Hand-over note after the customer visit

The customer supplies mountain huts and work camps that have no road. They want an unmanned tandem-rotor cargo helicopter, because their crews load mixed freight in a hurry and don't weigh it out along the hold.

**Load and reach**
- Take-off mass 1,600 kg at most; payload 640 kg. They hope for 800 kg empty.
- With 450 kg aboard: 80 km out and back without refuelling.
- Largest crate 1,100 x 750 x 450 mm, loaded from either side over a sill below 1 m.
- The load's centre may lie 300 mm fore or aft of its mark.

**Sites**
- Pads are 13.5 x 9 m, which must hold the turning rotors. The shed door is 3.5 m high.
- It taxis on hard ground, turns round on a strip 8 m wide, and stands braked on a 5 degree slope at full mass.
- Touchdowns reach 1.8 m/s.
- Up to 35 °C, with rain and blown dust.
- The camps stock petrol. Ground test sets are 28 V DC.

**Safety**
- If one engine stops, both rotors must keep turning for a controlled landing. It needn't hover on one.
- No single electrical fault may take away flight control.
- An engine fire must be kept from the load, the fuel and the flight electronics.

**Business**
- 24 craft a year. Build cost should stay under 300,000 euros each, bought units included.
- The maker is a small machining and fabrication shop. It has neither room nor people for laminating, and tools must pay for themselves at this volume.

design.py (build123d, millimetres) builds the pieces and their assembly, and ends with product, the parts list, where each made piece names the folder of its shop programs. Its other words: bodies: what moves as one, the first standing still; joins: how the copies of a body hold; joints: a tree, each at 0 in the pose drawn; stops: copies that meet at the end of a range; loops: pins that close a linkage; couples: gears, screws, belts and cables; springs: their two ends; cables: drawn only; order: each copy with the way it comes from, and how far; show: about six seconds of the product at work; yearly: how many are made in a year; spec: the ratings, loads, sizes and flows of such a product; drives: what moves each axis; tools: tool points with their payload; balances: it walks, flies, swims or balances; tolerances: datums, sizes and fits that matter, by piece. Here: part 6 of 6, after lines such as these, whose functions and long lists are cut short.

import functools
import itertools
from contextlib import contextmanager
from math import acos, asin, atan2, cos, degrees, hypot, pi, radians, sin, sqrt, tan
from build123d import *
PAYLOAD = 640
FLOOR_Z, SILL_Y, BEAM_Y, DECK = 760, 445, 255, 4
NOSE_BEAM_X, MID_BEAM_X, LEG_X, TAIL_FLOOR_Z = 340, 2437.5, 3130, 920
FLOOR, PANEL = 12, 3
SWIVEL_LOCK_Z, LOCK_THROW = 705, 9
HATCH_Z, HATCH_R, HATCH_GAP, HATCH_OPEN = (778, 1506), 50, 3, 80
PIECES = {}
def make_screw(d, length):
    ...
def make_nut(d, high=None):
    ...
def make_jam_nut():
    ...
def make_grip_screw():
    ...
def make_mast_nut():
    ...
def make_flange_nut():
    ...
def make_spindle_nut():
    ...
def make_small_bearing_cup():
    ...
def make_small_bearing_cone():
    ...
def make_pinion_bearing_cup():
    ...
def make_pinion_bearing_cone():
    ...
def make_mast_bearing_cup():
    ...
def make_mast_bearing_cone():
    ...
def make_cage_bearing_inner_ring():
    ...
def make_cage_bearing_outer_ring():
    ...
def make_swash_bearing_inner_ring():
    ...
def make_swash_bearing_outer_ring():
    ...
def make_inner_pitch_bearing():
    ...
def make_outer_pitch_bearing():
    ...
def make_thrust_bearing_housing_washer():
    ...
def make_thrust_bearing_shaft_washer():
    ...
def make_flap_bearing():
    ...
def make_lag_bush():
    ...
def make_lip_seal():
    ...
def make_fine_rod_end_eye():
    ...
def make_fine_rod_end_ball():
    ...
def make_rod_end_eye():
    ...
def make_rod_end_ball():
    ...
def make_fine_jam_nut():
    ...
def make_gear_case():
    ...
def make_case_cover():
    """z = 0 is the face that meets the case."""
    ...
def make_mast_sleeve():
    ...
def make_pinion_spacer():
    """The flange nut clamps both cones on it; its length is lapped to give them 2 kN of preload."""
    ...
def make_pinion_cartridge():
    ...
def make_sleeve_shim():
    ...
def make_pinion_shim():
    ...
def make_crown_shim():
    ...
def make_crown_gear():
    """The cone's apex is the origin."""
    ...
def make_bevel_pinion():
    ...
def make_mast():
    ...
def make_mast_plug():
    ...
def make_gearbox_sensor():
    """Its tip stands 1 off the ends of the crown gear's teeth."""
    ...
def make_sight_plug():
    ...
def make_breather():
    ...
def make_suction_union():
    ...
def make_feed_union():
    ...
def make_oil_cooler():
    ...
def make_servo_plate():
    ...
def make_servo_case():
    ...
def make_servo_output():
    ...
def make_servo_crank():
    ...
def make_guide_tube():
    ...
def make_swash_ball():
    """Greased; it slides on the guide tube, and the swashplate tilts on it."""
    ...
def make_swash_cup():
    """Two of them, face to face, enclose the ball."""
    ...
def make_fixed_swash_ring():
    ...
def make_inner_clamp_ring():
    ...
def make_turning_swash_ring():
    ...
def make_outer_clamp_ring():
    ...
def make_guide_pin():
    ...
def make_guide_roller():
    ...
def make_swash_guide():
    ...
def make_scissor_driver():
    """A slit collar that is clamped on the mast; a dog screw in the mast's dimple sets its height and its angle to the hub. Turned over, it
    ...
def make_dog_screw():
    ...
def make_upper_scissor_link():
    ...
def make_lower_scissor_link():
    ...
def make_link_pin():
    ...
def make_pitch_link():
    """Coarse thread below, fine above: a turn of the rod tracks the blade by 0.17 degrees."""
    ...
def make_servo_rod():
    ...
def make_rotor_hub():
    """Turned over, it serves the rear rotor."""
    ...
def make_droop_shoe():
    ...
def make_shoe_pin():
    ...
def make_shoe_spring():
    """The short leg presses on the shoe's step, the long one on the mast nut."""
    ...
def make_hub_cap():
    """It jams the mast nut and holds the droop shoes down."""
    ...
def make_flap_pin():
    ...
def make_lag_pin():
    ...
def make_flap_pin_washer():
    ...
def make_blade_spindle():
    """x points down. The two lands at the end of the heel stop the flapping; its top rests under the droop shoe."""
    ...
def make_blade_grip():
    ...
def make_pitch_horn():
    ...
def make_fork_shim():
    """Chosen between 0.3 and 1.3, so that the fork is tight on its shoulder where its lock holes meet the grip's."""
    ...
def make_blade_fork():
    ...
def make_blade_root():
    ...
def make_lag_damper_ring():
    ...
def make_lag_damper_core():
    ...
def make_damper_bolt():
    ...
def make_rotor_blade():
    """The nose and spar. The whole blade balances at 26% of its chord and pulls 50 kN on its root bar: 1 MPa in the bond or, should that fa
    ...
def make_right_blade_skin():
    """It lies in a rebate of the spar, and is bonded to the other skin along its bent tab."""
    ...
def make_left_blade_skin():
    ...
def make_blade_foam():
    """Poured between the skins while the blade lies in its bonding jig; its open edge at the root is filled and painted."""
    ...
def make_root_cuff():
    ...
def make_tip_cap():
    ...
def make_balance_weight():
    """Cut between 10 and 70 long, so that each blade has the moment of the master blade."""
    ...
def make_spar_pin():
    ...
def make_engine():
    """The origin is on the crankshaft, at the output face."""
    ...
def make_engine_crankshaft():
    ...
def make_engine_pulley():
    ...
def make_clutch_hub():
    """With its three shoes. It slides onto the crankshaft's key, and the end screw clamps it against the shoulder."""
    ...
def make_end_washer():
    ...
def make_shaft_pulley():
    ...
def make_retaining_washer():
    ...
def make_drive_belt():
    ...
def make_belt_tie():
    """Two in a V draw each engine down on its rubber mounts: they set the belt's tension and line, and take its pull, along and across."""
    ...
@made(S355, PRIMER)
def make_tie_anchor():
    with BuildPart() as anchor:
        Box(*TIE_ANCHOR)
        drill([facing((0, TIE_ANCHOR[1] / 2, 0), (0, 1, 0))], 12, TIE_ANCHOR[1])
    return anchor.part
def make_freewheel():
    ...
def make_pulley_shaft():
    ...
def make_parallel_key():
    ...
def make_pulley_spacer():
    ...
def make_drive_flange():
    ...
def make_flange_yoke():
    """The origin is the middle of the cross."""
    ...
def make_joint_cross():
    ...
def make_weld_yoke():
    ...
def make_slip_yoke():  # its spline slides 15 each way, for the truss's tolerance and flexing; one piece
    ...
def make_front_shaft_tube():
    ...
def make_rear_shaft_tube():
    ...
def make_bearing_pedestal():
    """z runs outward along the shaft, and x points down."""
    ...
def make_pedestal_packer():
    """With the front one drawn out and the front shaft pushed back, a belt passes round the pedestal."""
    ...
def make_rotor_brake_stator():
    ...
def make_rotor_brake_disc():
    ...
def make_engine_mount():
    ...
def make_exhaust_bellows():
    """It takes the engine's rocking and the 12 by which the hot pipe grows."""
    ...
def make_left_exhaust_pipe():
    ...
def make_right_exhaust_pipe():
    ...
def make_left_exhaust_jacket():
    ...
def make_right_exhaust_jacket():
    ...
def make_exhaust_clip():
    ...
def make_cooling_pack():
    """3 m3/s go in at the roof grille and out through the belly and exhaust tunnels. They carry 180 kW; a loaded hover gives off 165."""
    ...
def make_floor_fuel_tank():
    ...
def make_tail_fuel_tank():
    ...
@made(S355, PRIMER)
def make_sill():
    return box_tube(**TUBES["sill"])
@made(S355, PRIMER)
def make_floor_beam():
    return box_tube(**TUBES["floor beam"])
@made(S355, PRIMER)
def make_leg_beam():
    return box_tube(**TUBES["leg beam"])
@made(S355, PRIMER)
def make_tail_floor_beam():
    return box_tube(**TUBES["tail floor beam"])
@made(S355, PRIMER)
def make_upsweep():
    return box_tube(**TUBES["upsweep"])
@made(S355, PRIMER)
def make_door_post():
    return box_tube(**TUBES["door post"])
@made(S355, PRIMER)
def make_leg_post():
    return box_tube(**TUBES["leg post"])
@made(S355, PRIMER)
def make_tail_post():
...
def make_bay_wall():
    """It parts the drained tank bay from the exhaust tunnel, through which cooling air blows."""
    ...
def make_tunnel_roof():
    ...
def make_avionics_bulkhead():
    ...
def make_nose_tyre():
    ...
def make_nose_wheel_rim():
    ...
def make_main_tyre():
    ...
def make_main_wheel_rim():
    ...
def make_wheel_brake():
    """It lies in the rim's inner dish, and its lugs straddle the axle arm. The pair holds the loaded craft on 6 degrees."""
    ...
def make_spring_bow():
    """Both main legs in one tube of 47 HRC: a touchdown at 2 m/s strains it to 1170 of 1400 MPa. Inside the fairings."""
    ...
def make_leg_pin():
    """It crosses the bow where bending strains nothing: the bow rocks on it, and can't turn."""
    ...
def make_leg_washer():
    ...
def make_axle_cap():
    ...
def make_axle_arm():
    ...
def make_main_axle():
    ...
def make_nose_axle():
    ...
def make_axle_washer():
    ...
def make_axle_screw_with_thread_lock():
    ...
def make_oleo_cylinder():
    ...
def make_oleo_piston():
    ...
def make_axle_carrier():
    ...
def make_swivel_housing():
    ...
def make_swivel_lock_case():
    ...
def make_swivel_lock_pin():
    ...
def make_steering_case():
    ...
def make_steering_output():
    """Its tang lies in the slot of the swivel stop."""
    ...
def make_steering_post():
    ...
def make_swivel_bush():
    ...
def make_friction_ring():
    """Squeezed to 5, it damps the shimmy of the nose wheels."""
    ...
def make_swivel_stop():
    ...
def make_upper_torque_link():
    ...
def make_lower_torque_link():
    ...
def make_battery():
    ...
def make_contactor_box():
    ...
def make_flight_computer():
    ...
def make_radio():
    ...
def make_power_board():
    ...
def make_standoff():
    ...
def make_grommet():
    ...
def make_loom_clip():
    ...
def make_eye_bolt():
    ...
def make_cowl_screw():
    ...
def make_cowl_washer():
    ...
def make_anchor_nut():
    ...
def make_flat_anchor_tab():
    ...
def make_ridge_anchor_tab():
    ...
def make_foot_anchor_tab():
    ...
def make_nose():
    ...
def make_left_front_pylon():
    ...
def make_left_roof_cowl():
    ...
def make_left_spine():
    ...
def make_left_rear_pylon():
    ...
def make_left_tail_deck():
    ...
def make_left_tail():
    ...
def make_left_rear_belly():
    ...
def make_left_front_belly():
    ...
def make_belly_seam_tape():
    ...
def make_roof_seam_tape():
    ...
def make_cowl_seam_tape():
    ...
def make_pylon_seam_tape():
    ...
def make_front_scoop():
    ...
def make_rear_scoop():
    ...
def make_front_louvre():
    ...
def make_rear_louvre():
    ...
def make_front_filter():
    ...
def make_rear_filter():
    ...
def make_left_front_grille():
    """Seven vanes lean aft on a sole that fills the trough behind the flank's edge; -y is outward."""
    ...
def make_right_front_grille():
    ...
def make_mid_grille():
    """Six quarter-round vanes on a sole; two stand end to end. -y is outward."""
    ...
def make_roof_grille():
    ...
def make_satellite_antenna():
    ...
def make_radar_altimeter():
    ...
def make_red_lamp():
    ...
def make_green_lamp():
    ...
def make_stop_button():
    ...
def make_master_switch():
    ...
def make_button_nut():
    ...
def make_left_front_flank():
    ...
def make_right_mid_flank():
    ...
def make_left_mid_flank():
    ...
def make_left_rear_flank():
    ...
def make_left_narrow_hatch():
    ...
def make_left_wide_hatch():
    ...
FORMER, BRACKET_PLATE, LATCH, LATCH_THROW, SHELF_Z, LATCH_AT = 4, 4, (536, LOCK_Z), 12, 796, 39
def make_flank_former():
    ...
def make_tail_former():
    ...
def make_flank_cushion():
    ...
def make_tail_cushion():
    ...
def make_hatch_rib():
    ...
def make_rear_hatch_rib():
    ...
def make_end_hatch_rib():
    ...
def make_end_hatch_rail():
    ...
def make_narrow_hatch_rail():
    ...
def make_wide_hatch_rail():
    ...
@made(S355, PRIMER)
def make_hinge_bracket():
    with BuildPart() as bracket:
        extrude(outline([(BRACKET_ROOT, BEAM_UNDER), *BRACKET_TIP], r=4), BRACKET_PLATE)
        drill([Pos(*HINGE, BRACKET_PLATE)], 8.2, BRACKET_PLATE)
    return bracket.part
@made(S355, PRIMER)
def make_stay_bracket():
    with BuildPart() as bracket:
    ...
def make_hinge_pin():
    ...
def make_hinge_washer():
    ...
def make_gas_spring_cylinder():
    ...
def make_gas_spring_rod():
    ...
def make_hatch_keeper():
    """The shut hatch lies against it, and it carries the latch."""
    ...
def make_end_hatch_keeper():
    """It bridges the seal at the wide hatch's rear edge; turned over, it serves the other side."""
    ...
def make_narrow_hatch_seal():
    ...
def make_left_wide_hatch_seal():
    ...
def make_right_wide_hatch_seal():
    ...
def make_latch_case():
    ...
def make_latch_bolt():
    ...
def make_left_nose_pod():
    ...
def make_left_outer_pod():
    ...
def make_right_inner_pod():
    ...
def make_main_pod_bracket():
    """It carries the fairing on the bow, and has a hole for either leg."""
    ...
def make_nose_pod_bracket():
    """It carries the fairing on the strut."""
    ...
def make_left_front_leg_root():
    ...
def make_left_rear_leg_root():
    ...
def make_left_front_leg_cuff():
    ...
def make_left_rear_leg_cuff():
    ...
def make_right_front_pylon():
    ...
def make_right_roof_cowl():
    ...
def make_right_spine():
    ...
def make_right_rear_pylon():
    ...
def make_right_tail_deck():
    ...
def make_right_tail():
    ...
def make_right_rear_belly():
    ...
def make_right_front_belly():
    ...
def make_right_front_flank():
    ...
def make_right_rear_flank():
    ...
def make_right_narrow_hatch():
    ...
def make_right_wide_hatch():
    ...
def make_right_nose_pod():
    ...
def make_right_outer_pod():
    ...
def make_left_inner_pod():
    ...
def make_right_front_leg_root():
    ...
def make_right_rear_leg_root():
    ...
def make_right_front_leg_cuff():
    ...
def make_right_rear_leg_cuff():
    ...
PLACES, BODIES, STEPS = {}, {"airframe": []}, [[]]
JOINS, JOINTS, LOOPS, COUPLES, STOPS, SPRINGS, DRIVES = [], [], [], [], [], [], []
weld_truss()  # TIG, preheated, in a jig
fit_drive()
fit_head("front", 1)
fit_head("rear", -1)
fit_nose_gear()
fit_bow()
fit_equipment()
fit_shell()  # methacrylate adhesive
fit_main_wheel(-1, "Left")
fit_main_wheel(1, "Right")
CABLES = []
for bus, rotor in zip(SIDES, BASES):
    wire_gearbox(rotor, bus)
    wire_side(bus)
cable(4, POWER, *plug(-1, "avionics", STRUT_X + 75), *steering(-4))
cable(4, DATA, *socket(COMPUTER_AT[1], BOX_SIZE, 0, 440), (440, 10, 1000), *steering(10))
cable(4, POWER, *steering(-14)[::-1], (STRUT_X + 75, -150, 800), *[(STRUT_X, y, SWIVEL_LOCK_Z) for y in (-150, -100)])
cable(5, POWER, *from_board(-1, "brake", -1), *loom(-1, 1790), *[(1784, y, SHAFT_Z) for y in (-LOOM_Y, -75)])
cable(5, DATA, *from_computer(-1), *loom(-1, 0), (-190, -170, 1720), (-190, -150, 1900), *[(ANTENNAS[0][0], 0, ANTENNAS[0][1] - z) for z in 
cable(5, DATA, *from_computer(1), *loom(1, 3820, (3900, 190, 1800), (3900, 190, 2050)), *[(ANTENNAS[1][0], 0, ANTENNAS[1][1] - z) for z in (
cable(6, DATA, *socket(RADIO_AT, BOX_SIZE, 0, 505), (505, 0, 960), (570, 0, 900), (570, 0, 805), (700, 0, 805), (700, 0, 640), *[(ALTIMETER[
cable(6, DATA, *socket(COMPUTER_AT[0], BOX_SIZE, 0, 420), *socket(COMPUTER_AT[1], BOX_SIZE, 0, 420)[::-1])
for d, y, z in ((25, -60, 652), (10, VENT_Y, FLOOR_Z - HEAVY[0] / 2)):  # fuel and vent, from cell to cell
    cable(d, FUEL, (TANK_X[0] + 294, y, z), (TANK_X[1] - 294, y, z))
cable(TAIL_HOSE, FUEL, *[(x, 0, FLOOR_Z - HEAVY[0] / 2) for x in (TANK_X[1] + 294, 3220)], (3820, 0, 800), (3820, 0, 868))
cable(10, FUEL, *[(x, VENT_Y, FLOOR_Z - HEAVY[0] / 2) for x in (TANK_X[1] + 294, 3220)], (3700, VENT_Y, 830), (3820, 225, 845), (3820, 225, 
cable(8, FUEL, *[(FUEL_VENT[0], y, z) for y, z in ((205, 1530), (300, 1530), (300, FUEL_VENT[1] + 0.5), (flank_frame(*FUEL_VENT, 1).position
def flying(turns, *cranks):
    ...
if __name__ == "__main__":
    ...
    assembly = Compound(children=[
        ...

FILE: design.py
        *[at * make_gearbox_deck() for at in PLACES["Gearbox deck"]],  # Gearbox deck
        *[at * make_nose_hanger() for at in PLACES["Nose hanger"]],  # Nose hanger
        *[at * make_post_foot() for at in PLACES["Post foot"]],  # Post foot
        *[at * make_front_belly_post() for at in PLACES["Front belly post"]],  # Front belly post
        *[at * make_rear_belly_post() for at in PLACES["Rear belly post"]],  # Rear belly post
        *[at * make_cross_tie() for at in PLACES["Cross tie"]],  # Cross tie
        *[at * make_liner_8x60() for at in PLACES["Liner 8x60"]],  # Liner 8x60
        *[at * make_liner_12x40() for at in PLACES["Liner 12x40"]],  # Liner 12x40
        *[at * make_liner_6x40() for at in PLACES["Liner 6x40"]],  # Liner 6x40
        *[at * make_liner_8x40() for at in PLACES["Liner 8x40"]],  # Liner 8x40
        *[at * make_liner_8x20() for at in PLACES["Liner 8x20"]],  # Liner 8x20
        *[at * make_liner_12x60() for at in PLACES["Liner 12x60"]],  # Liner 12x60
        *[at * make_liner_10x40() for at in PLACES["Liner 10x40"]],  # Liner 10x40
        *[at * make_liner_20x60() for at in PLACES["Liner 20x60"]],  # Liner 20x60
        *[at * make_bay_firewall() for at in PLACES["Bay firewall"]],  # Bay firewall
        *[at * make_shoulder_firewall() for at in PLACES["Shoulder firewall"]],  # Shoulder firewall
        *[at * make_belly_firewall() for at in PLACES["Belly firewall"]],  # Belly firewall
        *[at * make_cowl_firewall() for at in PLACES["Cowl firewall"]],  # Cowl firewall
        *[at * make_pedestal_packer() for at in PLACES["Pedestal packer"]],  # Pedestal packer
        *[at * make_pulley_shaft() for at in PLACES["Pulley shaft"]],  # Pulley shaft
        *[at * make_parallel_key() for at in PLACES["Parallel key"]],  # Parallel key
        *[at * make_shaft_pulley() for at in PLACES["Shaft pulley"]],  # Shaft pulley
        *[at * make_freewheel() for at in PLACES["Freewheel"]],  # Freewheel
        *[at * make_retaining_washer() for at in PLACES["Retaining washer"]],  # Retaining washer
        *[at * make_screw(6, 16) for at in PLACES["Screw M6x16 with thread lock"]],  # Screw M6x16 with thread lock
        *[at * make_pulley_spacer() for at in PLACES["Pulley spacer"]],  # Pulley spacer
        *[at * make_cage_bearing_inner_ring() for at in PLACES["Cage bearing inner ring"]],  # Cage bearing inner ring
        *[at * make_cage_bearing_outer_ring() for at in PLACES["Cage bearing outer ring"]],  # Cage bearing outer ring
        *[at * make_bearing_pedestal() for at in PLACES["Bearing pedestal"]],  # Bearing pedestal
        *[at * make_drive_flange() for at in PLACES["Drive flange"]],  # Drive flange
        *[at * make_flange_nut() for at in PLACES["Flange nut"]],  # Flange nut
        *[at * make_rotor_brake_stator() for at in PLACES["Rotor brake stator"]],  # Rotor brake stator
        *[at * make_rotor_brake_disc() for at in PLACES["Rotor brake disc"]],  # Rotor brake disc
        *[at * make_screw(8, 45) for at in PLACES["Screw M8x45 with thread lock"]],  # Screw M8x45 with thread lock
        *[at * make_screw(12, 70) for at in PLACES["Screw M12x70 with thread lock"]],  # Screw M12x70 with thread lock
        *[at * make_screw(12, 90) for at in PLACES["Screw M12x90 with thread lock"]],  # Screw M12x90 with thread lock
        *[at * make_front_shaft_tube() for at in PLACES["Front shaft tube"]],  # Front shaft tube
        *[at * make_slip_yoke() for at in PLACES["Slip yoke"]],  # Slip yoke
        *[at * make_joint_cross() for at in PLACES["Joint cross"]],  # Joint cross
        *[at * make_flange_yoke() for at in PLACES["Flange yoke"]],  # Flange yoke
        *[at * make_weld_yoke() for at in PLACES["Weld yoke"]],  # Weld yoke
        *[at * make_gear_case() for at in PLACES["Gear case"]],  # Gear case
        *[at * make_sleeve_shim() for at in PLACES["Sleeve shim"]],  # Sleeve shim
        *[at * make_mast_sleeve() for at in PLACES["Mast sleeve"]],  # Mast sleeve
        *[at * make_mast_bearing_cup() for at in PLACES["Mast bearing cup"]],  # Mast bearing cup
        *[at * make_lip_seal() for at in PLACES["Lip seal"]],  # Lip seal
        *[at * make_servo_plate() for at in PLACES["Servo plate"]],  # Servo plate
        *[at * make_screw(8, 35) for at in PLACES["Screw M8x35 with thread lock"]],  # Screw M8x35 with thread lock
        *[at * make_guide_tube() for at in PLACES["Guide tube"]],  # Guide tube
        *[at * make_screw(6, 20) for at in PLACES["Screw M6x20 with thread lock"]],  # Screw M6x20 with thread lock
        *[at * make_mast() for at in PLACES["Mast"]],  # Mast
        *[at * make_mast_plug() for at in PLACES["Mast plug"]],  # Mast plug
        *[at * make_crown_gear() for at in PLACES["Crown gear"]],  # Crown gear
        *[at * make_small_bearing_cone() for at in PLACES["Small bearing cone"]],  # Small bearing cone
        *[at * make_mast_bearing_cone() for at in PLACES["Mast bearing cone"]],  # Mast bearing cone
        *[at * make_case_cover() for at in PLACES["Case cover"]],  # Case cover
        *[at * make_crown_shim() for at in PLACES["Crown shim"]],  # Crown shim
        *[at * make_small_bearing_cup() for at in PLACES["Small bearing cup"]],  # Small bearing cup
        *[at * make_screw(6, 25) for at in PLACES["Screw M6x25 with thread lock"]],  # Screw M6x25 with thread lock
        *[at * make_pinion_shim() for at in PLACES["Pinion shim"]],  # Pinion shim
        *[at * make_pinion_cartridge() for at in PLACES["Pinion cartridge"]],  # Pinion cartridge
        *[at * make_pinion_bearing_cup() for at in PLACES["Pinion bearing cup"]],  # Pinion bearing cup
        *[at * make_bevel_pinion() for at in PLACES["Bevel pinion"]],  # Bevel pinion
        *[at * make_pinion_bearing_cone() for at in PLACES["Pinion bearing cone"]],  # Pinion bearing cone
        *[at * make_pinion_spacer() for at in PLACES["Pinion spacer"]],  # Pinion spacer
        *[at * make_screw(8, 25) for at in PLACES["Screw M8x25 with thread lock"]],  # Screw M8x25 with thread lock
        *[at * make_gearbox_sensor() for at in PLACES["Gearbox sensor"]],  # Gearbox sensor
        *[at * make_sight_plug() for at in PLACES["Sight plug"]],  # Sight plug
        *[at * make_breather() for at in PLACES["Breather"]],  # Breather
        *[at * make_suction_union() for at in PLACES["Suction union"]],  # Suction union
        *[at * make_feed_union() for at in PLACES["Feed union"]],  # Feed union
        *[at * make_deck_washer() for at in PLACES["Deck washer"]],  # Deck washer
        *[at * make_screw(10, 80) for at in PLACES["Screw M10x80 with thread lock"]],  # Screw M10x80 with thread lock
        *[at * make_oil_cooler() for at in PLACES["Oil cooler"]],  # Oil cooler
        *[at * make_screw(8, 60) for at in PLACES["Screw M8x60 with thread lock"]],  # Screw M8x60 with thread lock
        *[at * make_screw(10, 20) for at in PLACES["Screw M10x20 with thread lock"]],  # Screw M10x20 with thread lock
        *[at * make_rear_shaft_tube() for at in PLACES["Rear shaft tube"]],  # Rear shaft tube
        *[at * make_engine_mount() for at in PLACES["Engine mount"]],  # Engine mount
        *[at * make_nut(10) for at in PLACES["Lock nut M10"]],  # Lock nut M10
        *[at * make_engine() for at in PLACES["Engine"]],  # Engine
        *[at * make_engine_crankshaft() for at in PLACES["Engine crankshaft"]],  # Engine crankshaft
        *[at * make_clutch_hub() for at in PLACES["Clutch hub"]],  # Clutch hub
        *[at * make_engine_pulley() for at in PLACES["Engine pulley"]],  # Engine pulley
        *[at * make_end_washer() for at in PLACES["End washer"]],  # End washer
        *[at * make_screw(12, 35) for at in PLACES["Screw M12x35 with thread lock"]],  # Screw M12x35 with thread lock
        *[at * make_drive_belt() for at in PLACES["Drive belt"]],  # Drive belt
        *[at * make_belt_tie() for at in PLACES["Belt tie"]],  # Belt tie
        *[at * make_screw(12, 40) for at in PLACES["Screw M12x40 with thread lock"]],  # Screw M12x40 with thread lock
        *[at * make_servo_case() for at in PLACES["Servo case"]],  # Servo case
        *[at * make_servo_output() for at in PLACES["Servo output"]],  # Servo output
        *[at * make_servo_crank() for at in PLACES["Servo crank"]],  # Servo crank
        *[at * make_servo_rod() for at in PLACES["Servo rod"]],  # Servo rod
        *[at * make_rod_end_eye() for at in PLACES["Rod end eye"]],  # Rod end eye
        *[at * make_rod_end_ball() for at in PLACES["Rod end ball"]],  # Rod end ball
        *[at * make_jam_nut() for at in PLACES["Jam nut"]],  # Jam nut
        *[at * make_screw(8, 30) for at in PLACES["Screw M8x30 with thread lock"]],  # Screw M8x30 with thread lock
        *[at * make_fixed_swash_ring() for at in PLACES["Fixed swash ring"]],  # Fixed swash ring
        *[at * make_swash_ball() for at in PLACES["Swash ball"]],  # Swash ball
        *[at * make_swash_cup() for at in PLACES["Swash cup"]],  # Swash cup
        *[at * make_turning_swash_ring() for at in PLACES["Turning swash ring"]],  # Turning swash ring
        *[at * make_swash_bearing_inner_ring() for at in PLACES["Swash bearing inner ring"]],  # Swash bearing inner ring
        *[at * make_swash_bearing_outer_ring() for at in PLACES["Swash bearing outer ring"]],  # Swash bearing outer ring
        *[at * make_outer_clamp_ring() for at in PLACES["Outer clamp ring"]],  # Outer clamp ring
        *[at * make_screw(4, 12) for at in PLACES["Screw M4x12 with thread lock"]],  # Screw M4x12 with thread lock
        *[at * make_inner_clamp_ring() for at in PLACES["Inner clamp ring"]],  # Inner clamp ring
        *[at * make_screw(4, 16) for at in PLACES["Screw M4x16 with thread lock"]],  # Screw M4x16 with thread lock
        *[at * make_guide_pin() for at in PLACES["Guide pin"]],  # Guide pin
        *[at * make_scissor_driver() for at in PLACES["Scissor driver"]],  # Scissor driver
        *[at * make_dog_screw() for at in PLACES["Dog screw"]],  # Dog screw
        *[at * make_lower_scissor_link() for at in PLACES["Lower scissor link"]],  # Lower scissor link
        *[at * make_upper_scissor_link() for at in PLACES["Upper scissor link"]],  # Upper scissor link
        *[at * make_link_pin() for at in PLACES["Link pin"]],  # Link pin
        *[at * make_nut(6) for at in PLACES["Lock nut M6"]],  # Lock nut M6
        *[at * make_rotor_hub() for at in PLACES["Rotor hub"]],  # Rotor hub
        *[at * make_mast_nut() for at in PLACES["Mast nut"]],  # Mast nut
        *[at * make_blade_grip() for at in PLACES["Blade grip"]],  # Blade grip
        *[at * make_inner_pitch_bearing() for at in PLACES["Inner pitch bearing"]],  # Inner pitch bearing
        *[at * make_outer_pitch_bearing() for at in PLACES["Outer pitch bearing"]],  # Outer pitch bearing
        *[at * make_pitch_horn() for at in PLACES["Pitch horn"]],  # Pitch horn
        *[at * make_blade_spindle() for at in PLACES["Blade spindle"]],  # Blade spindle
        *[at * make_flap_bearing() for at in PLACES["Flap bearing"]],  # Flap bearing
        *[at * make_thrust_bearing_housing_washer() for at in PLACES["Thrust bearing housing washer"]],  # Thrust bearing housing washer
        *[at * make_thrust_bearing_shaft_washer() for at in PLACES["Thrust bearing shaft washer"]],  # Thrust bearing shaft washer
        *[at * make_spindle_nut() for at in PLACES["Spindle nut"]],  # Spindle nut
        *[at * make_fork_shim() for at in PLACES["Fork shim"]],  # Fork shim
        *[at * make_blade_fork() for at in PLACES["Blade fork"]],  # Blade fork
        *[at * make_grip_screw() for at in PLACES["Grip screw"]],  # Grip screw
        *[at * make_flap_pin() for at in PLACES["Flap pin"]],  # Flap pin
        *[at * make_flap_pin_washer() for at in PLACES["Flap pin washer"]],  # Flap pin washer
        *[at * make_nut(12) for at in PLACES["Lock nut M12"]],  # Lock nut M12
        *[at * make_pitch_link() for at in PLACES["Pitch link"]],  # Pitch link
        *[at * make_fine_rod_end_eye() for at in PLACES["Fine rod end eye"]],  # Fine rod end eye
        *[at * make_fine_rod_end_ball() for at in PLACES["Fine rod end ball"]],  # Fine rod end ball
        *[at * make_fine_jam_nut() for at in PLACES["Fine jam nut"]],  # Fine jam nut
        *[at * make_blade_root() for at in PLACES["Blade root"]],  # Blade root
        *[at * make_rotor_blade() for at in PLACES["Rotor blade"]],  # Rotor blade
        *[at * make_left_blade_skin() for at in PLACES["Left blade skin"]],  # Left blade skin
        *[at * make_right_blade_skin() for at in PLACES["Right blade skin"]],  # Right blade skin
        *[at * make_blade_foam() for at in PLACES["Blade foam"]],  # Blade foam
        *[at * make_root_cuff() for at in PLACES["Root cuff"]],  # Root cuff
        *[at * make_tip_cap() for at in PLACES["Tip cap"]],  # Tip cap
        *[at * make_balance_weight() for at in PLACES["Balance weight"]],  # Balance weight
        *[at * make_spar_pin() for at in PLACES["Spar pin"]],  # Spar pin
        *[at * make_lag_bush() for at in PLACES["Lag bush"]],  # Lag bush
        *[at * make_lag_damper_ring() for at in PLACES["Lag damper ring"]],  # Lag damper ring
        *[at * make_lag_damper_core() for at in PLACES["Lag damper core"]],  # Lag damper core
        *[at * make_lag_pin() for at in PLACES["Lag pin"]],  # Lag pin
        *[at * make_damper_bolt() for at in PLACES["Damper bolt"]],  # Damper bolt
        *[at * make_shoe_pin() for at in PLACES["Shoe pin"]],  # Shoe pin
        *[at * make_droop_shoe() for at in PLACES["Droop shoe"]],  # Droop shoe
        *[at * make_shoe_spring() for at in PLACES["Shoe spring"]],  # Shoe spring
        *[at * make_hub_cap() for at in PLACES["Hub cap"]],  # Hub cap
        *[at * make_swash_guide() for at in PLACES["Swash guide"]],  # Swash guide
        *[at * make_guide_roller() for at in PLACES["Guide roller"]],  # Guide roller
        *[at * make_screw(6, 12) for at in PLACES["Screw M6x12 with thread lock"]],  # Screw M6x12 with thread lock
        *[at * make_swivel_housing() for at in PLACES["Swivel housing"]],  # Swivel housing
        *[at * make_screw(10, 25) for at in PLACES["Screw M10x25 with thread lock"]],  # Screw M10x25 with thread lock
        *[at * make_swivel_bush() for at in PLACES["Swivel bush"]],  # Swivel bush
        *[at * make_screw(8, 16) for at in PLACES["Screw M8x16 with thread lock"]],  # Screw M8x16 with thread lock
        *[at * make_oleo_cylinder() for at in PLACES["Oleo cylinder"]],  # Oleo cylinder
        *[at * make_oleo_piston() for at in PLACES["Oleo piston"]],  # Oleo piston
        *[at * make_swivel_lock_case() for at in PLACES["Swivel lock case"]],  # Swivel lock case
        *[at * make_swivel_lock_pin() for at in PLACES["Swivel lock pin"]],  # Swivel lock pin
        *[at * make_friction_ring() for at in PLACES["Friction ring"]],  # Friction ring
        *[at * make_swivel_stop() for at in PLACES["Swivel stop"]],  # Swivel stop
        *[at * make_screw(8, 20) for at in PLACES["Screw M8x20 with thread lock"]],  # Screw M8x20 with thread lock
        *[at * make_steering_post() for at in PLACES["Steering post"]],  # Steering post
        *[at * make_steering_case() for at in PLACES["Steering case"]],  # Steering case
        *[at * make_steering_output() for at in PLACES["Steering output"]],  # Steering output
        *[at * make_lower_torque_link() for at in PLACES["Lower torque link"]],  # Lower torque link
        *[at * make_upper_torque_link() for at in PLACES["Upper torque link"]],  # Upper torque link
        *[at * make_nose_pod_bracket() for at in PLACES["Nose pod bracket"]],  # Nose pod bracket
        *[at * make_axle_carrier() for at in PLACES["Axle carrier"]],  # Axle carrier
        *[at * make_screw(8, 70) for at in PLACES["Screw M8x70"]],  # Screw M8x70
        *[at * make_nut(8) for at in PLACES["Lock nut M8"]],  # Lock nut M8
        *[at * make_left_nose_pod() for at in PLACES["Left nose pod"]],  # Left nose pod
        *[at * make_right_nose_pod() for at in PLACES["Right nose pod"]],  # Right nose pod
        *[at * make_nose_axle() for at in PLACES["Nose axle"]],  # Nose axle
        *[at * make_nose_wheel_rim() for at in PLACES["Nose wheel rim"]],  # Nose wheel rim
        *[at * make_nose_tyre() for at in PLACES["Nose tyre"]],  # Nose tyre
        *[at * make_axle_washer() for at in PLACES["Axle washer"]],  # Axle washer
        *[at * make_axle_screw_with_thread_lock() for at in PLACES["Axle screw with thread lock"]],  # Axle screw with thread lock
        *[at * make_axle_cap() for at in PLACES["Axle cap"]],  # Axle cap
        *[at * make_screw(10, 45) for at in PLACES["Screw M10x45 with thread lock"]],  # Screw M10x45 with thread lock
        *[at * make_spring_bow() for at in PLACES["Spring bow"]],  # Spring bow
        *[at * make_leg_washer() for at in PLACES["Leg washer"]],  # Leg washer
        *[at * make_leg_pin() for at in PLACES["Leg pin"]],  # Leg pin
        *[at * make_bay_wall() for at in PLACES["Bay wall"]],  # Bay wall
        *[at * make_floor_fuel_tank() for at in PLACES["Floor fuel tank"]],  # Floor fuel tank
        *[at * make_tail_fuel_tank() for at in PLACES["Tail fuel tank"]],  # Tail fuel tank
        *[at * make_screw(8, 55) for at in PLACES["Screw M8x55 with thread lock"]],  # Screw M8x55 with thread lock
        *[at * make_exhaust_bellows() for at in PLACES["Exhaust bellows"]],  # Exhaust bellows
        *[at * make_left_exhaust_pipe() for at in PLACES["Left exhaust pipe"]],  # Left exhaust pipe
        *[at * make_left_exhaust_jacket() for at in PLACES["Left exhaust jacket"]],  # Left exhaust jacket
        *[at * make_exhaust_clip() for at in PLACES["Exhaust clip"]],  # Exhaust clip
        *[at * make_screw(8, 80) for at in PLACES["Screw M8x80"]],  # Screw M8x80
        *[at * make_right_exhaust_pipe() for at in PLACES["Right exhaust pipe"]],  # Right exhaust pipe
        *[at * make_right_exhaust_jacket() for at in PLACES["Right exhaust jacket"]],  # Right exhaust jacket
        *[at * make_cargo_floor() for at in PLACES["Cargo floor"]],  # Cargo floor
        *[at * make_tunnel_roof() for at in PLACES["Tunnel roof"]],  # Tunnel roof
        *[at * make_eye_bolt() for at in PLACES["Eye bolt"]],  # Eye bolt
        *[at * make_ramp_floor() for at in PLACES["Ramp floor"]],  # Ramp floor
        *[at * make_screw(6, 55) for at in PLACES["Screw M6x55"]],  # Screw M6x55
        *[at * make_avionics_bulkhead() for at in PLACES["Avionics bulkhead"]],  # Avionics bulkhead
        *[at * make_firewall() for at in PLACES["Firewall"]],  # Firewall
        *[at * make_upper_firewall() for at in PLACES["Upper firewall"]],  # Upper firewall
        *[at * make_post_cushion() for at in PLACES["Post cushion"]],  # Post cushion
        *[at * make_flank_former() for at in PLACES["Flank former"]],  # Flank former
        *[at * make_flank_cushion() for at in PLACES["Flank cushion"]],  # Flank cushion
        *[at * make_tail_former() for at in PLACES["Tail former"]],  # Tail former
        *[at * make_tail_cushion() for at in PLACES["Tail cushion"]],  # Tail cushion
        *[at * make_standoff() for at in PLACES["Standoff"]],  # Standoff
        *[at * make_screw(3, 8) for at in PLACES["Screw M3x8 with thread lock"]],  # Screw M3x8 with thread lock
        *[at * make_power_board() for at in PLACES["Power board"]],  # Power board
        *[at * make_grommet() for at in PLACES["Grommet"]],  # Grommet
        *[at * make_loom_clip() for at in PLACES["Loom clip"]],  # Loom clip
        *[at * make_screw(3, 6) for at in PLACES["Screw M3x6 with thread lock"]],  # Screw M3x6 with thread lock
        *[at * make_contactor_box() for at in PLACES["Contactor box"]],  # Contactor box
        *[at * make_screw(5, 16) for at in PLACES["Screw M5x16"]],  # Screw M5x16
        *[at * make_nut(5) for at in PLACES["Lock nut M5"]],  # Lock nut M5
        *[at * make_battery() for at in PLACES["Battery"]],  # Battery
        *[at * make_flight_computer() for at in PLACES["Flight computer"]],  # Flight computer
        *[at * make_radio() for at in PLACES["Radio"]],  # Radio
        *[at * make_front_firewall() for at in PLACES["Front firewall"]],  # Front firewall
        *[at * make_cooling_pack() for at in PLACES["Cooling pack"]],  # Cooling pack
        *[at * make_left_rear_belly() for at in PLACES["Left rear belly"]],  # Left rear belly
        *[at * make_right_rear_belly() for at in PLACES["Right rear belly"]],  # Right rear belly
        *[at * make_narrow_hatch_rail() for at in PLACES["Narrow hatch rail"]],  # Narrow hatch rail
        *[at * make_hatch_rib() for at in PLACES["Hatch rib"]],  # Hatch rib
        *[at * make_hinge_washer() for at in PLACES["Hinge washer"]],  # Hinge washer
        *[at * make_hinge_pin() for at in PLACES["Hinge pin"]],  # Hinge pin
        *[at * make_gas_spring_rod() for at in PLACES["Gas spring rod"]],  # Gas spring rod
        *[at * make_gas_spring_cylinder() for at in PLACES["Gas spring cylinder"]],  # Gas spring cylinder
        *[at * make_wide_hatch_rail() for at in PLACES["Wide hatch rail"]],  # Wide hatch rail
        *[at * make_rear_hatch_rib() for at in PLACES["Rear hatch rib"]],  # Rear hatch rib
        *[at * make_end_hatch_rail() for at in PLACES["End hatch rail"]],  # End hatch rail
        *[at * make_end_hatch_rib() for at in PLACES["End hatch rib"]],  # End hatch rib
        *[at * make_left_mid_flank() for at in PLACES["Left mid flank"]],  # Left mid flank
        *[at * make_left_rear_flank() for at in PLACES["Left rear flank"]],  # Left rear flank
        *[at * make_narrow_hatch_seal() for at in PLACES["Narrow hatch seal"]],  # Narrow hatch seal
        *[at * make_left_wide_hatch_seal() for at in PLACES["Left wide hatch seal"]],  # Left wide hatch seal
        *[at * make_left_roof_cowl() for at in PLACES["Left roof cowl"]],  # Left roof cowl
        *[at * make_left_spine() for at in PLACES["Left spine"]],  # Left spine
        *[at * make_left_tail_deck() for at in PLACES["Left tail deck"]],  # Left tail deck
        *[at * make_left_tail() for at in PLACES["Left tail"]],  # Left tail
        *[at * make_left_front_belly() for at in PLACES["Left front belly"]],  # Left front belly
        *[at * make_left_front_pylon() for at in PLACES["Left front pylon"]],  # Left front pylon
        *[at * make_left_rear_pylon() for at in PLACES["Left rear pylon"]],  # Left rear pylon
        *[at * make_anchor_nut() for at in PLACES["Anchor nut"]],  # Anchor nut
        *[at * make_flat_anchor_tab() for at in PLACES["Flat anchor tab"]],  # Flat anchor tab
        *[at * make_front_scoop() for at in PLACES["Front scoop"]],  # Front scoop
        *[at * make_front_louvre() for at in PLACES["Front louvre"]],  # Front louvre
        *[at * make_front_filter() for at in PLACES["Front filter"]],  # Front filter
        *[at * make_rear_scoop() for at in PLACES["Rear scoop"]],  # Rear scoop
        *[at * make_rear_louvre() for at in PLACES["Rear louvre"]],  # Rear louvre
        *[at * make_rear_filter() for at in PLACES["Rear filter"]],  # Rear filter
        *[at * make_right_mid_flank() for at in PLACES["Right mid flank"]],  # Right mid flank
        *[at * make_right_rear_flank() for at in PLACES["Right rear flank"]],  # Right rear flank
        *[at * make_right_wide_hatch_seal() for at in PLACES["Right wide hatch seal"]],  # Right wide hatch seal
        *[at * make_right_roof_cowl() for at in PLACES["Right roof cowl"]],  # Right roof cowl
        *[at * make_right_spine() for at in PLACES["Right spine"]],  # Right spine
        *[at * make_right_tail_deck() for at in PLACES["Right tail deck"]],  # Right tail deck
        *[at * make_right_tail() for at in PLACES["Right tail"]],  # Right tail
        *[at * make_right_front_belly() for at in PLACES["Right front belly"]],  # Right front belly
        *[at * make_nose() for at in PLACES["Nose"]],  # Nose
        *[at * make_belly_seam_tape() for at in PLACES["Belly seam tape"]],  # Belly seam tape
        *[at * make_roof_seam_tape() for at in PLACES["Roof seam tape"]],  # Roof seam tape
        *[at * make_cowl_seam_tape() for at in PLACES["Cowl seam tape"]],  # Cowl seam tape
        *[at * make_pylon_seam_tape() for at in PLACES["Pylon seam tape"]],  # Pylon seam tape
        *[at * make_ridge_anchor_tab() for at in PLACES["Ridge anchor tab"]],  # Ridge anchor tab
        *[at * make_right_front_pylon() for at in PLACES["Right front pylon"]],  # Right front pylon
        *[at * make_cowl_washer() for at in PLACES["Cowl washer"]],  # Cowl washer
        *[at * make_cowl_screw() for at in PLACES["Cowl screw"]],  # Cowl screw
        *[at * make_foot_anchor_tab() for at in PLACES["Foot anchor tab"]],  # Foot anchor tab
        *[at * make_right_rear_pylon() for at in PLACES["Right rear pylon"]],  # Right rear pylon
        *[at * make_stop_button() for at in PLACES["Stop button"]],  # Stop button
        *[at * make_button_nut() for at in PLACES["Button nut"]],  # Button nut
        *[at * make_master_switch() for at in PLACES["Master switch"]],  # Master switch
        *[at * make_left_front_grille() for at in PLACES["Left front grille"]],  # Left front grille
        *[at * make_mid_grille() for at in PLACES["Mid grille"]],  # Mid grille
        *[at * make_left_front_flank() for at in PLACES["Left front flank"]],  # Left front flank
        *[at * make_hatch_keeper() for at in PLACES["Hatch keeper"]],  # Hatch keeper
        *[at * make_latch_case() for at in PLACES["Latch case"]],  # Latch case
        *[at * make_latch_bolt() for at in PLACES["Latch bolt"]],  # Latch bolt
        *[at * make_left_narrow_hatch() for at in PLACES["Left narrow hatch"]],  # Left narrow hatch
        *[at * make_end_hatch_keeper() for at in PLACES["End hatch keeper"]],  # End hatch keeper
        *[at * make_left_wide_hatch() for at in PLACES["Left wide hatch"]],  # Left wide hatch
        *[at * make_red_lamp() for at in PLACES["Red lamp"]],  # Red lamp
        *[at * make_roof_grille() for at in PLACES["Roof grille"]],  # Roof grille
        *[at * make_right_front_grille() for at in PLACES["Right front grille"]],  # Right front grille
        *[at * make_right_front_flank() for at in PLACES["Right front flank"]],  # Right front flank
        *[at * make_right_narrow_hatch() for at in PLACES["Right narrow hatch"]],  # Right narrow hatch
        *[at * make_right_wide_hatch() for at in PLACES["Right wide hatch"]],  # Right wide hatch
        *[at * make_green_lamp() for at in PLACES["Green lamp"]],  # Green lamp
        *[at * make_satellite_antenna() for at in PLACES["Satellite antenna"]],  # Satellite antenna
        *[at * make_radar_altimeter() for at in PLACES["Radar altimeter"]],  # Radar altimeter
        *[at * make_left_front_leg_root() for at in PLACES["Left front leg root"]],  # Left front leg root
        *[at * make_left_rear_leg_root() for at in PLACES["Left rear leg root"]],  # Left rear leg root
        *[at * make_left_front_leg_cuff() for at in PLACES["Left front leg cuff"]],  # Left front leg cuff
        *[at * make_left_rear_leg_cuff() for at in PLACES["Left rear leg cuff"]],  # Left rear leg cuff
        *[at * make_left_inner_pod() for at in PLACES["Left inner pod"]],  # Left inner pod
        *[at * make_main_pod_bracket() for at in PLACES["Main pod bracket"]],  # Main pod bracket
        *[at * make_axle_arm() for at in PLACES["Axle arm"]],  # Axle arm
        *[at * make_screw(10, 80) for at in PLACES["Screw M10x80"]],  # Screw M10x80
        *[at * make_left_outer_pod() for at in PLACES["Left outer pod"]],  # Left outer pod
        *[at * make_main_axle() for at in PLACES["Main axle"]],  # Main axle
        *[at * make_main_wheel_rim() for at in PLACES["Main wheel rim"]],  # Main wheel rim
        *[at * make_main_tyre() for at in PLACES["Main tyre"]],  # Main tyre
        *[at * make_wheel_brake() for at in PLACES["Wheel brake"]],  # Wheel brake
        *[at * make_right_front_leg_root() for at in PLACES["Right front leg root"]],  # Right front leg root
        *[at * make_right_rear_leg_root() for at in PLACES["Right rear leg root"]],  # Right rear leg root
        *[at * make_right_front_leg_cuff() for at in PLACES["Right front leg cuff"]],  # Right front leg cuff
        *[at * make_right_rear_leg_cuff() for at in PLACES["Right rear leg cuff"]],  # Right rear leg cuff
        *[at * make_right_inner_pod() for at in PLACES["Right inner pod"]],  # Right inner pod
        *[at * make_right_outer_pod() for at in PLACES["Right outer pod"]],  # Right outer pod
    ])

product = {
    "name": "GQ-1600 tandem-rotor cargo drone helicopter",
    "yearly": 24,
    "pieces": PIECES,
    "bodies": BODIES,
    "joins": JOINS,
    "joints": JOINTS,
    "stops": STOPS,
    "springs": SPRINGS,
    "loops": LOOPS,
    "couples": COUPLES,
    "drives": DRIVES,
    "tools": [{"on": "Cargo floor-1", "at": [MID_BEAM_X, 0, FLOOR_Z + FLOOR], "payload_kg": PAYLOAD}],
    "balances": True,
    # Two separate 28 V buses, left and right. On each, a 4 kW starter-generator (143 A) and a 26 V 20 Ah battery meet in a contactor box, which the master switch closes.
    # Starting current stays in that box; through a 50 A fuse it feeds the power board. Each cable has both cores and latched, keyed plugs. The outlets of each board, with peak and fuse:
    #   three for the swashplate servos, each to one lane of a front and of a rear servo: 9 A, 18 A with the other bus dead, 20 A
    #   ignition, injection, fuel pump and shut-off valve, through one contact of the stop button: 6 A, 10 A
    #   flight computer, radio, altimeter and (left) steering servo with the swivel lock: 3.6 A, 5 A;  navigation lamp: 0.3 A, 2 A
    #   by MOSFETs that the flight computer switches: gearbox oil pump and fan 5 A, 7.5 A;  five hatch latches 2.1 A, 3 A;  rotor brake (left) or wheel brakes (right) 2 A, 3 A
    # Each radiator fan, 80 A with a fuse and thermostat of its own, is fed straight from a generator. In a hover a bus takes about 2.9 kW.
    # Each flight computer commands its own lane of all six servos, and is linked to the other; further data cables run to gearbox sensors, engine controllers, steering servo, boards, antennas and radio.
    # The stop button cuts both engines and shuts off their fuel; the servos stay alive and keep the blades coned while the rotors run down, and the droop shoes go in by their springs.
    "cables": CABLES,
    "tolerances": {"together": [["Rotor blade", "Blade root"], ["Rotor blade", "Tip cap"]]},
    "order": STEPS[0],
    "show": [
        {"move": {f"left wide hatch latch {k}": LATCH_THROW for k in (1, 2, 3)}, "seconds": 0.2},
        {"move": {"left wide hatch": HATCH_OPEN}, "seconds": 0.8},
        {"move": {"left wide hatch": 0}, "seconds": 0.8},
        {"move": {f"left wide hatch latch {k}": 0 for k in (1, 2, 3)} | {"swivel lock": LOCK_THROW}, "seconds": 0.2},
        {"move": {"nose swivel": 30}, "seconds": 0.4},  # taxi out
        {"move": {"nose swivel": 0}, "seconds": 0.4},
        {"move": {"swivel lock": 0}, "seconds": 0.1},
        flying(0.2, (4, 4, 4), (4, 4, 4)),  # run up: the droop stops fly out
        flying(0.8, (12, 12, 12), (12, 12, 12)),  # climb
        flying(1.4, (0, 0, 0), (10, 10, 10)),  # nose down, into forward flight
        flying(2, (12, 4, -4), (12, 4, -4)),  # yaw: the discs lean to opposite sides
    ],
    "spec": {"grams": 800000, "volts": 28},
}
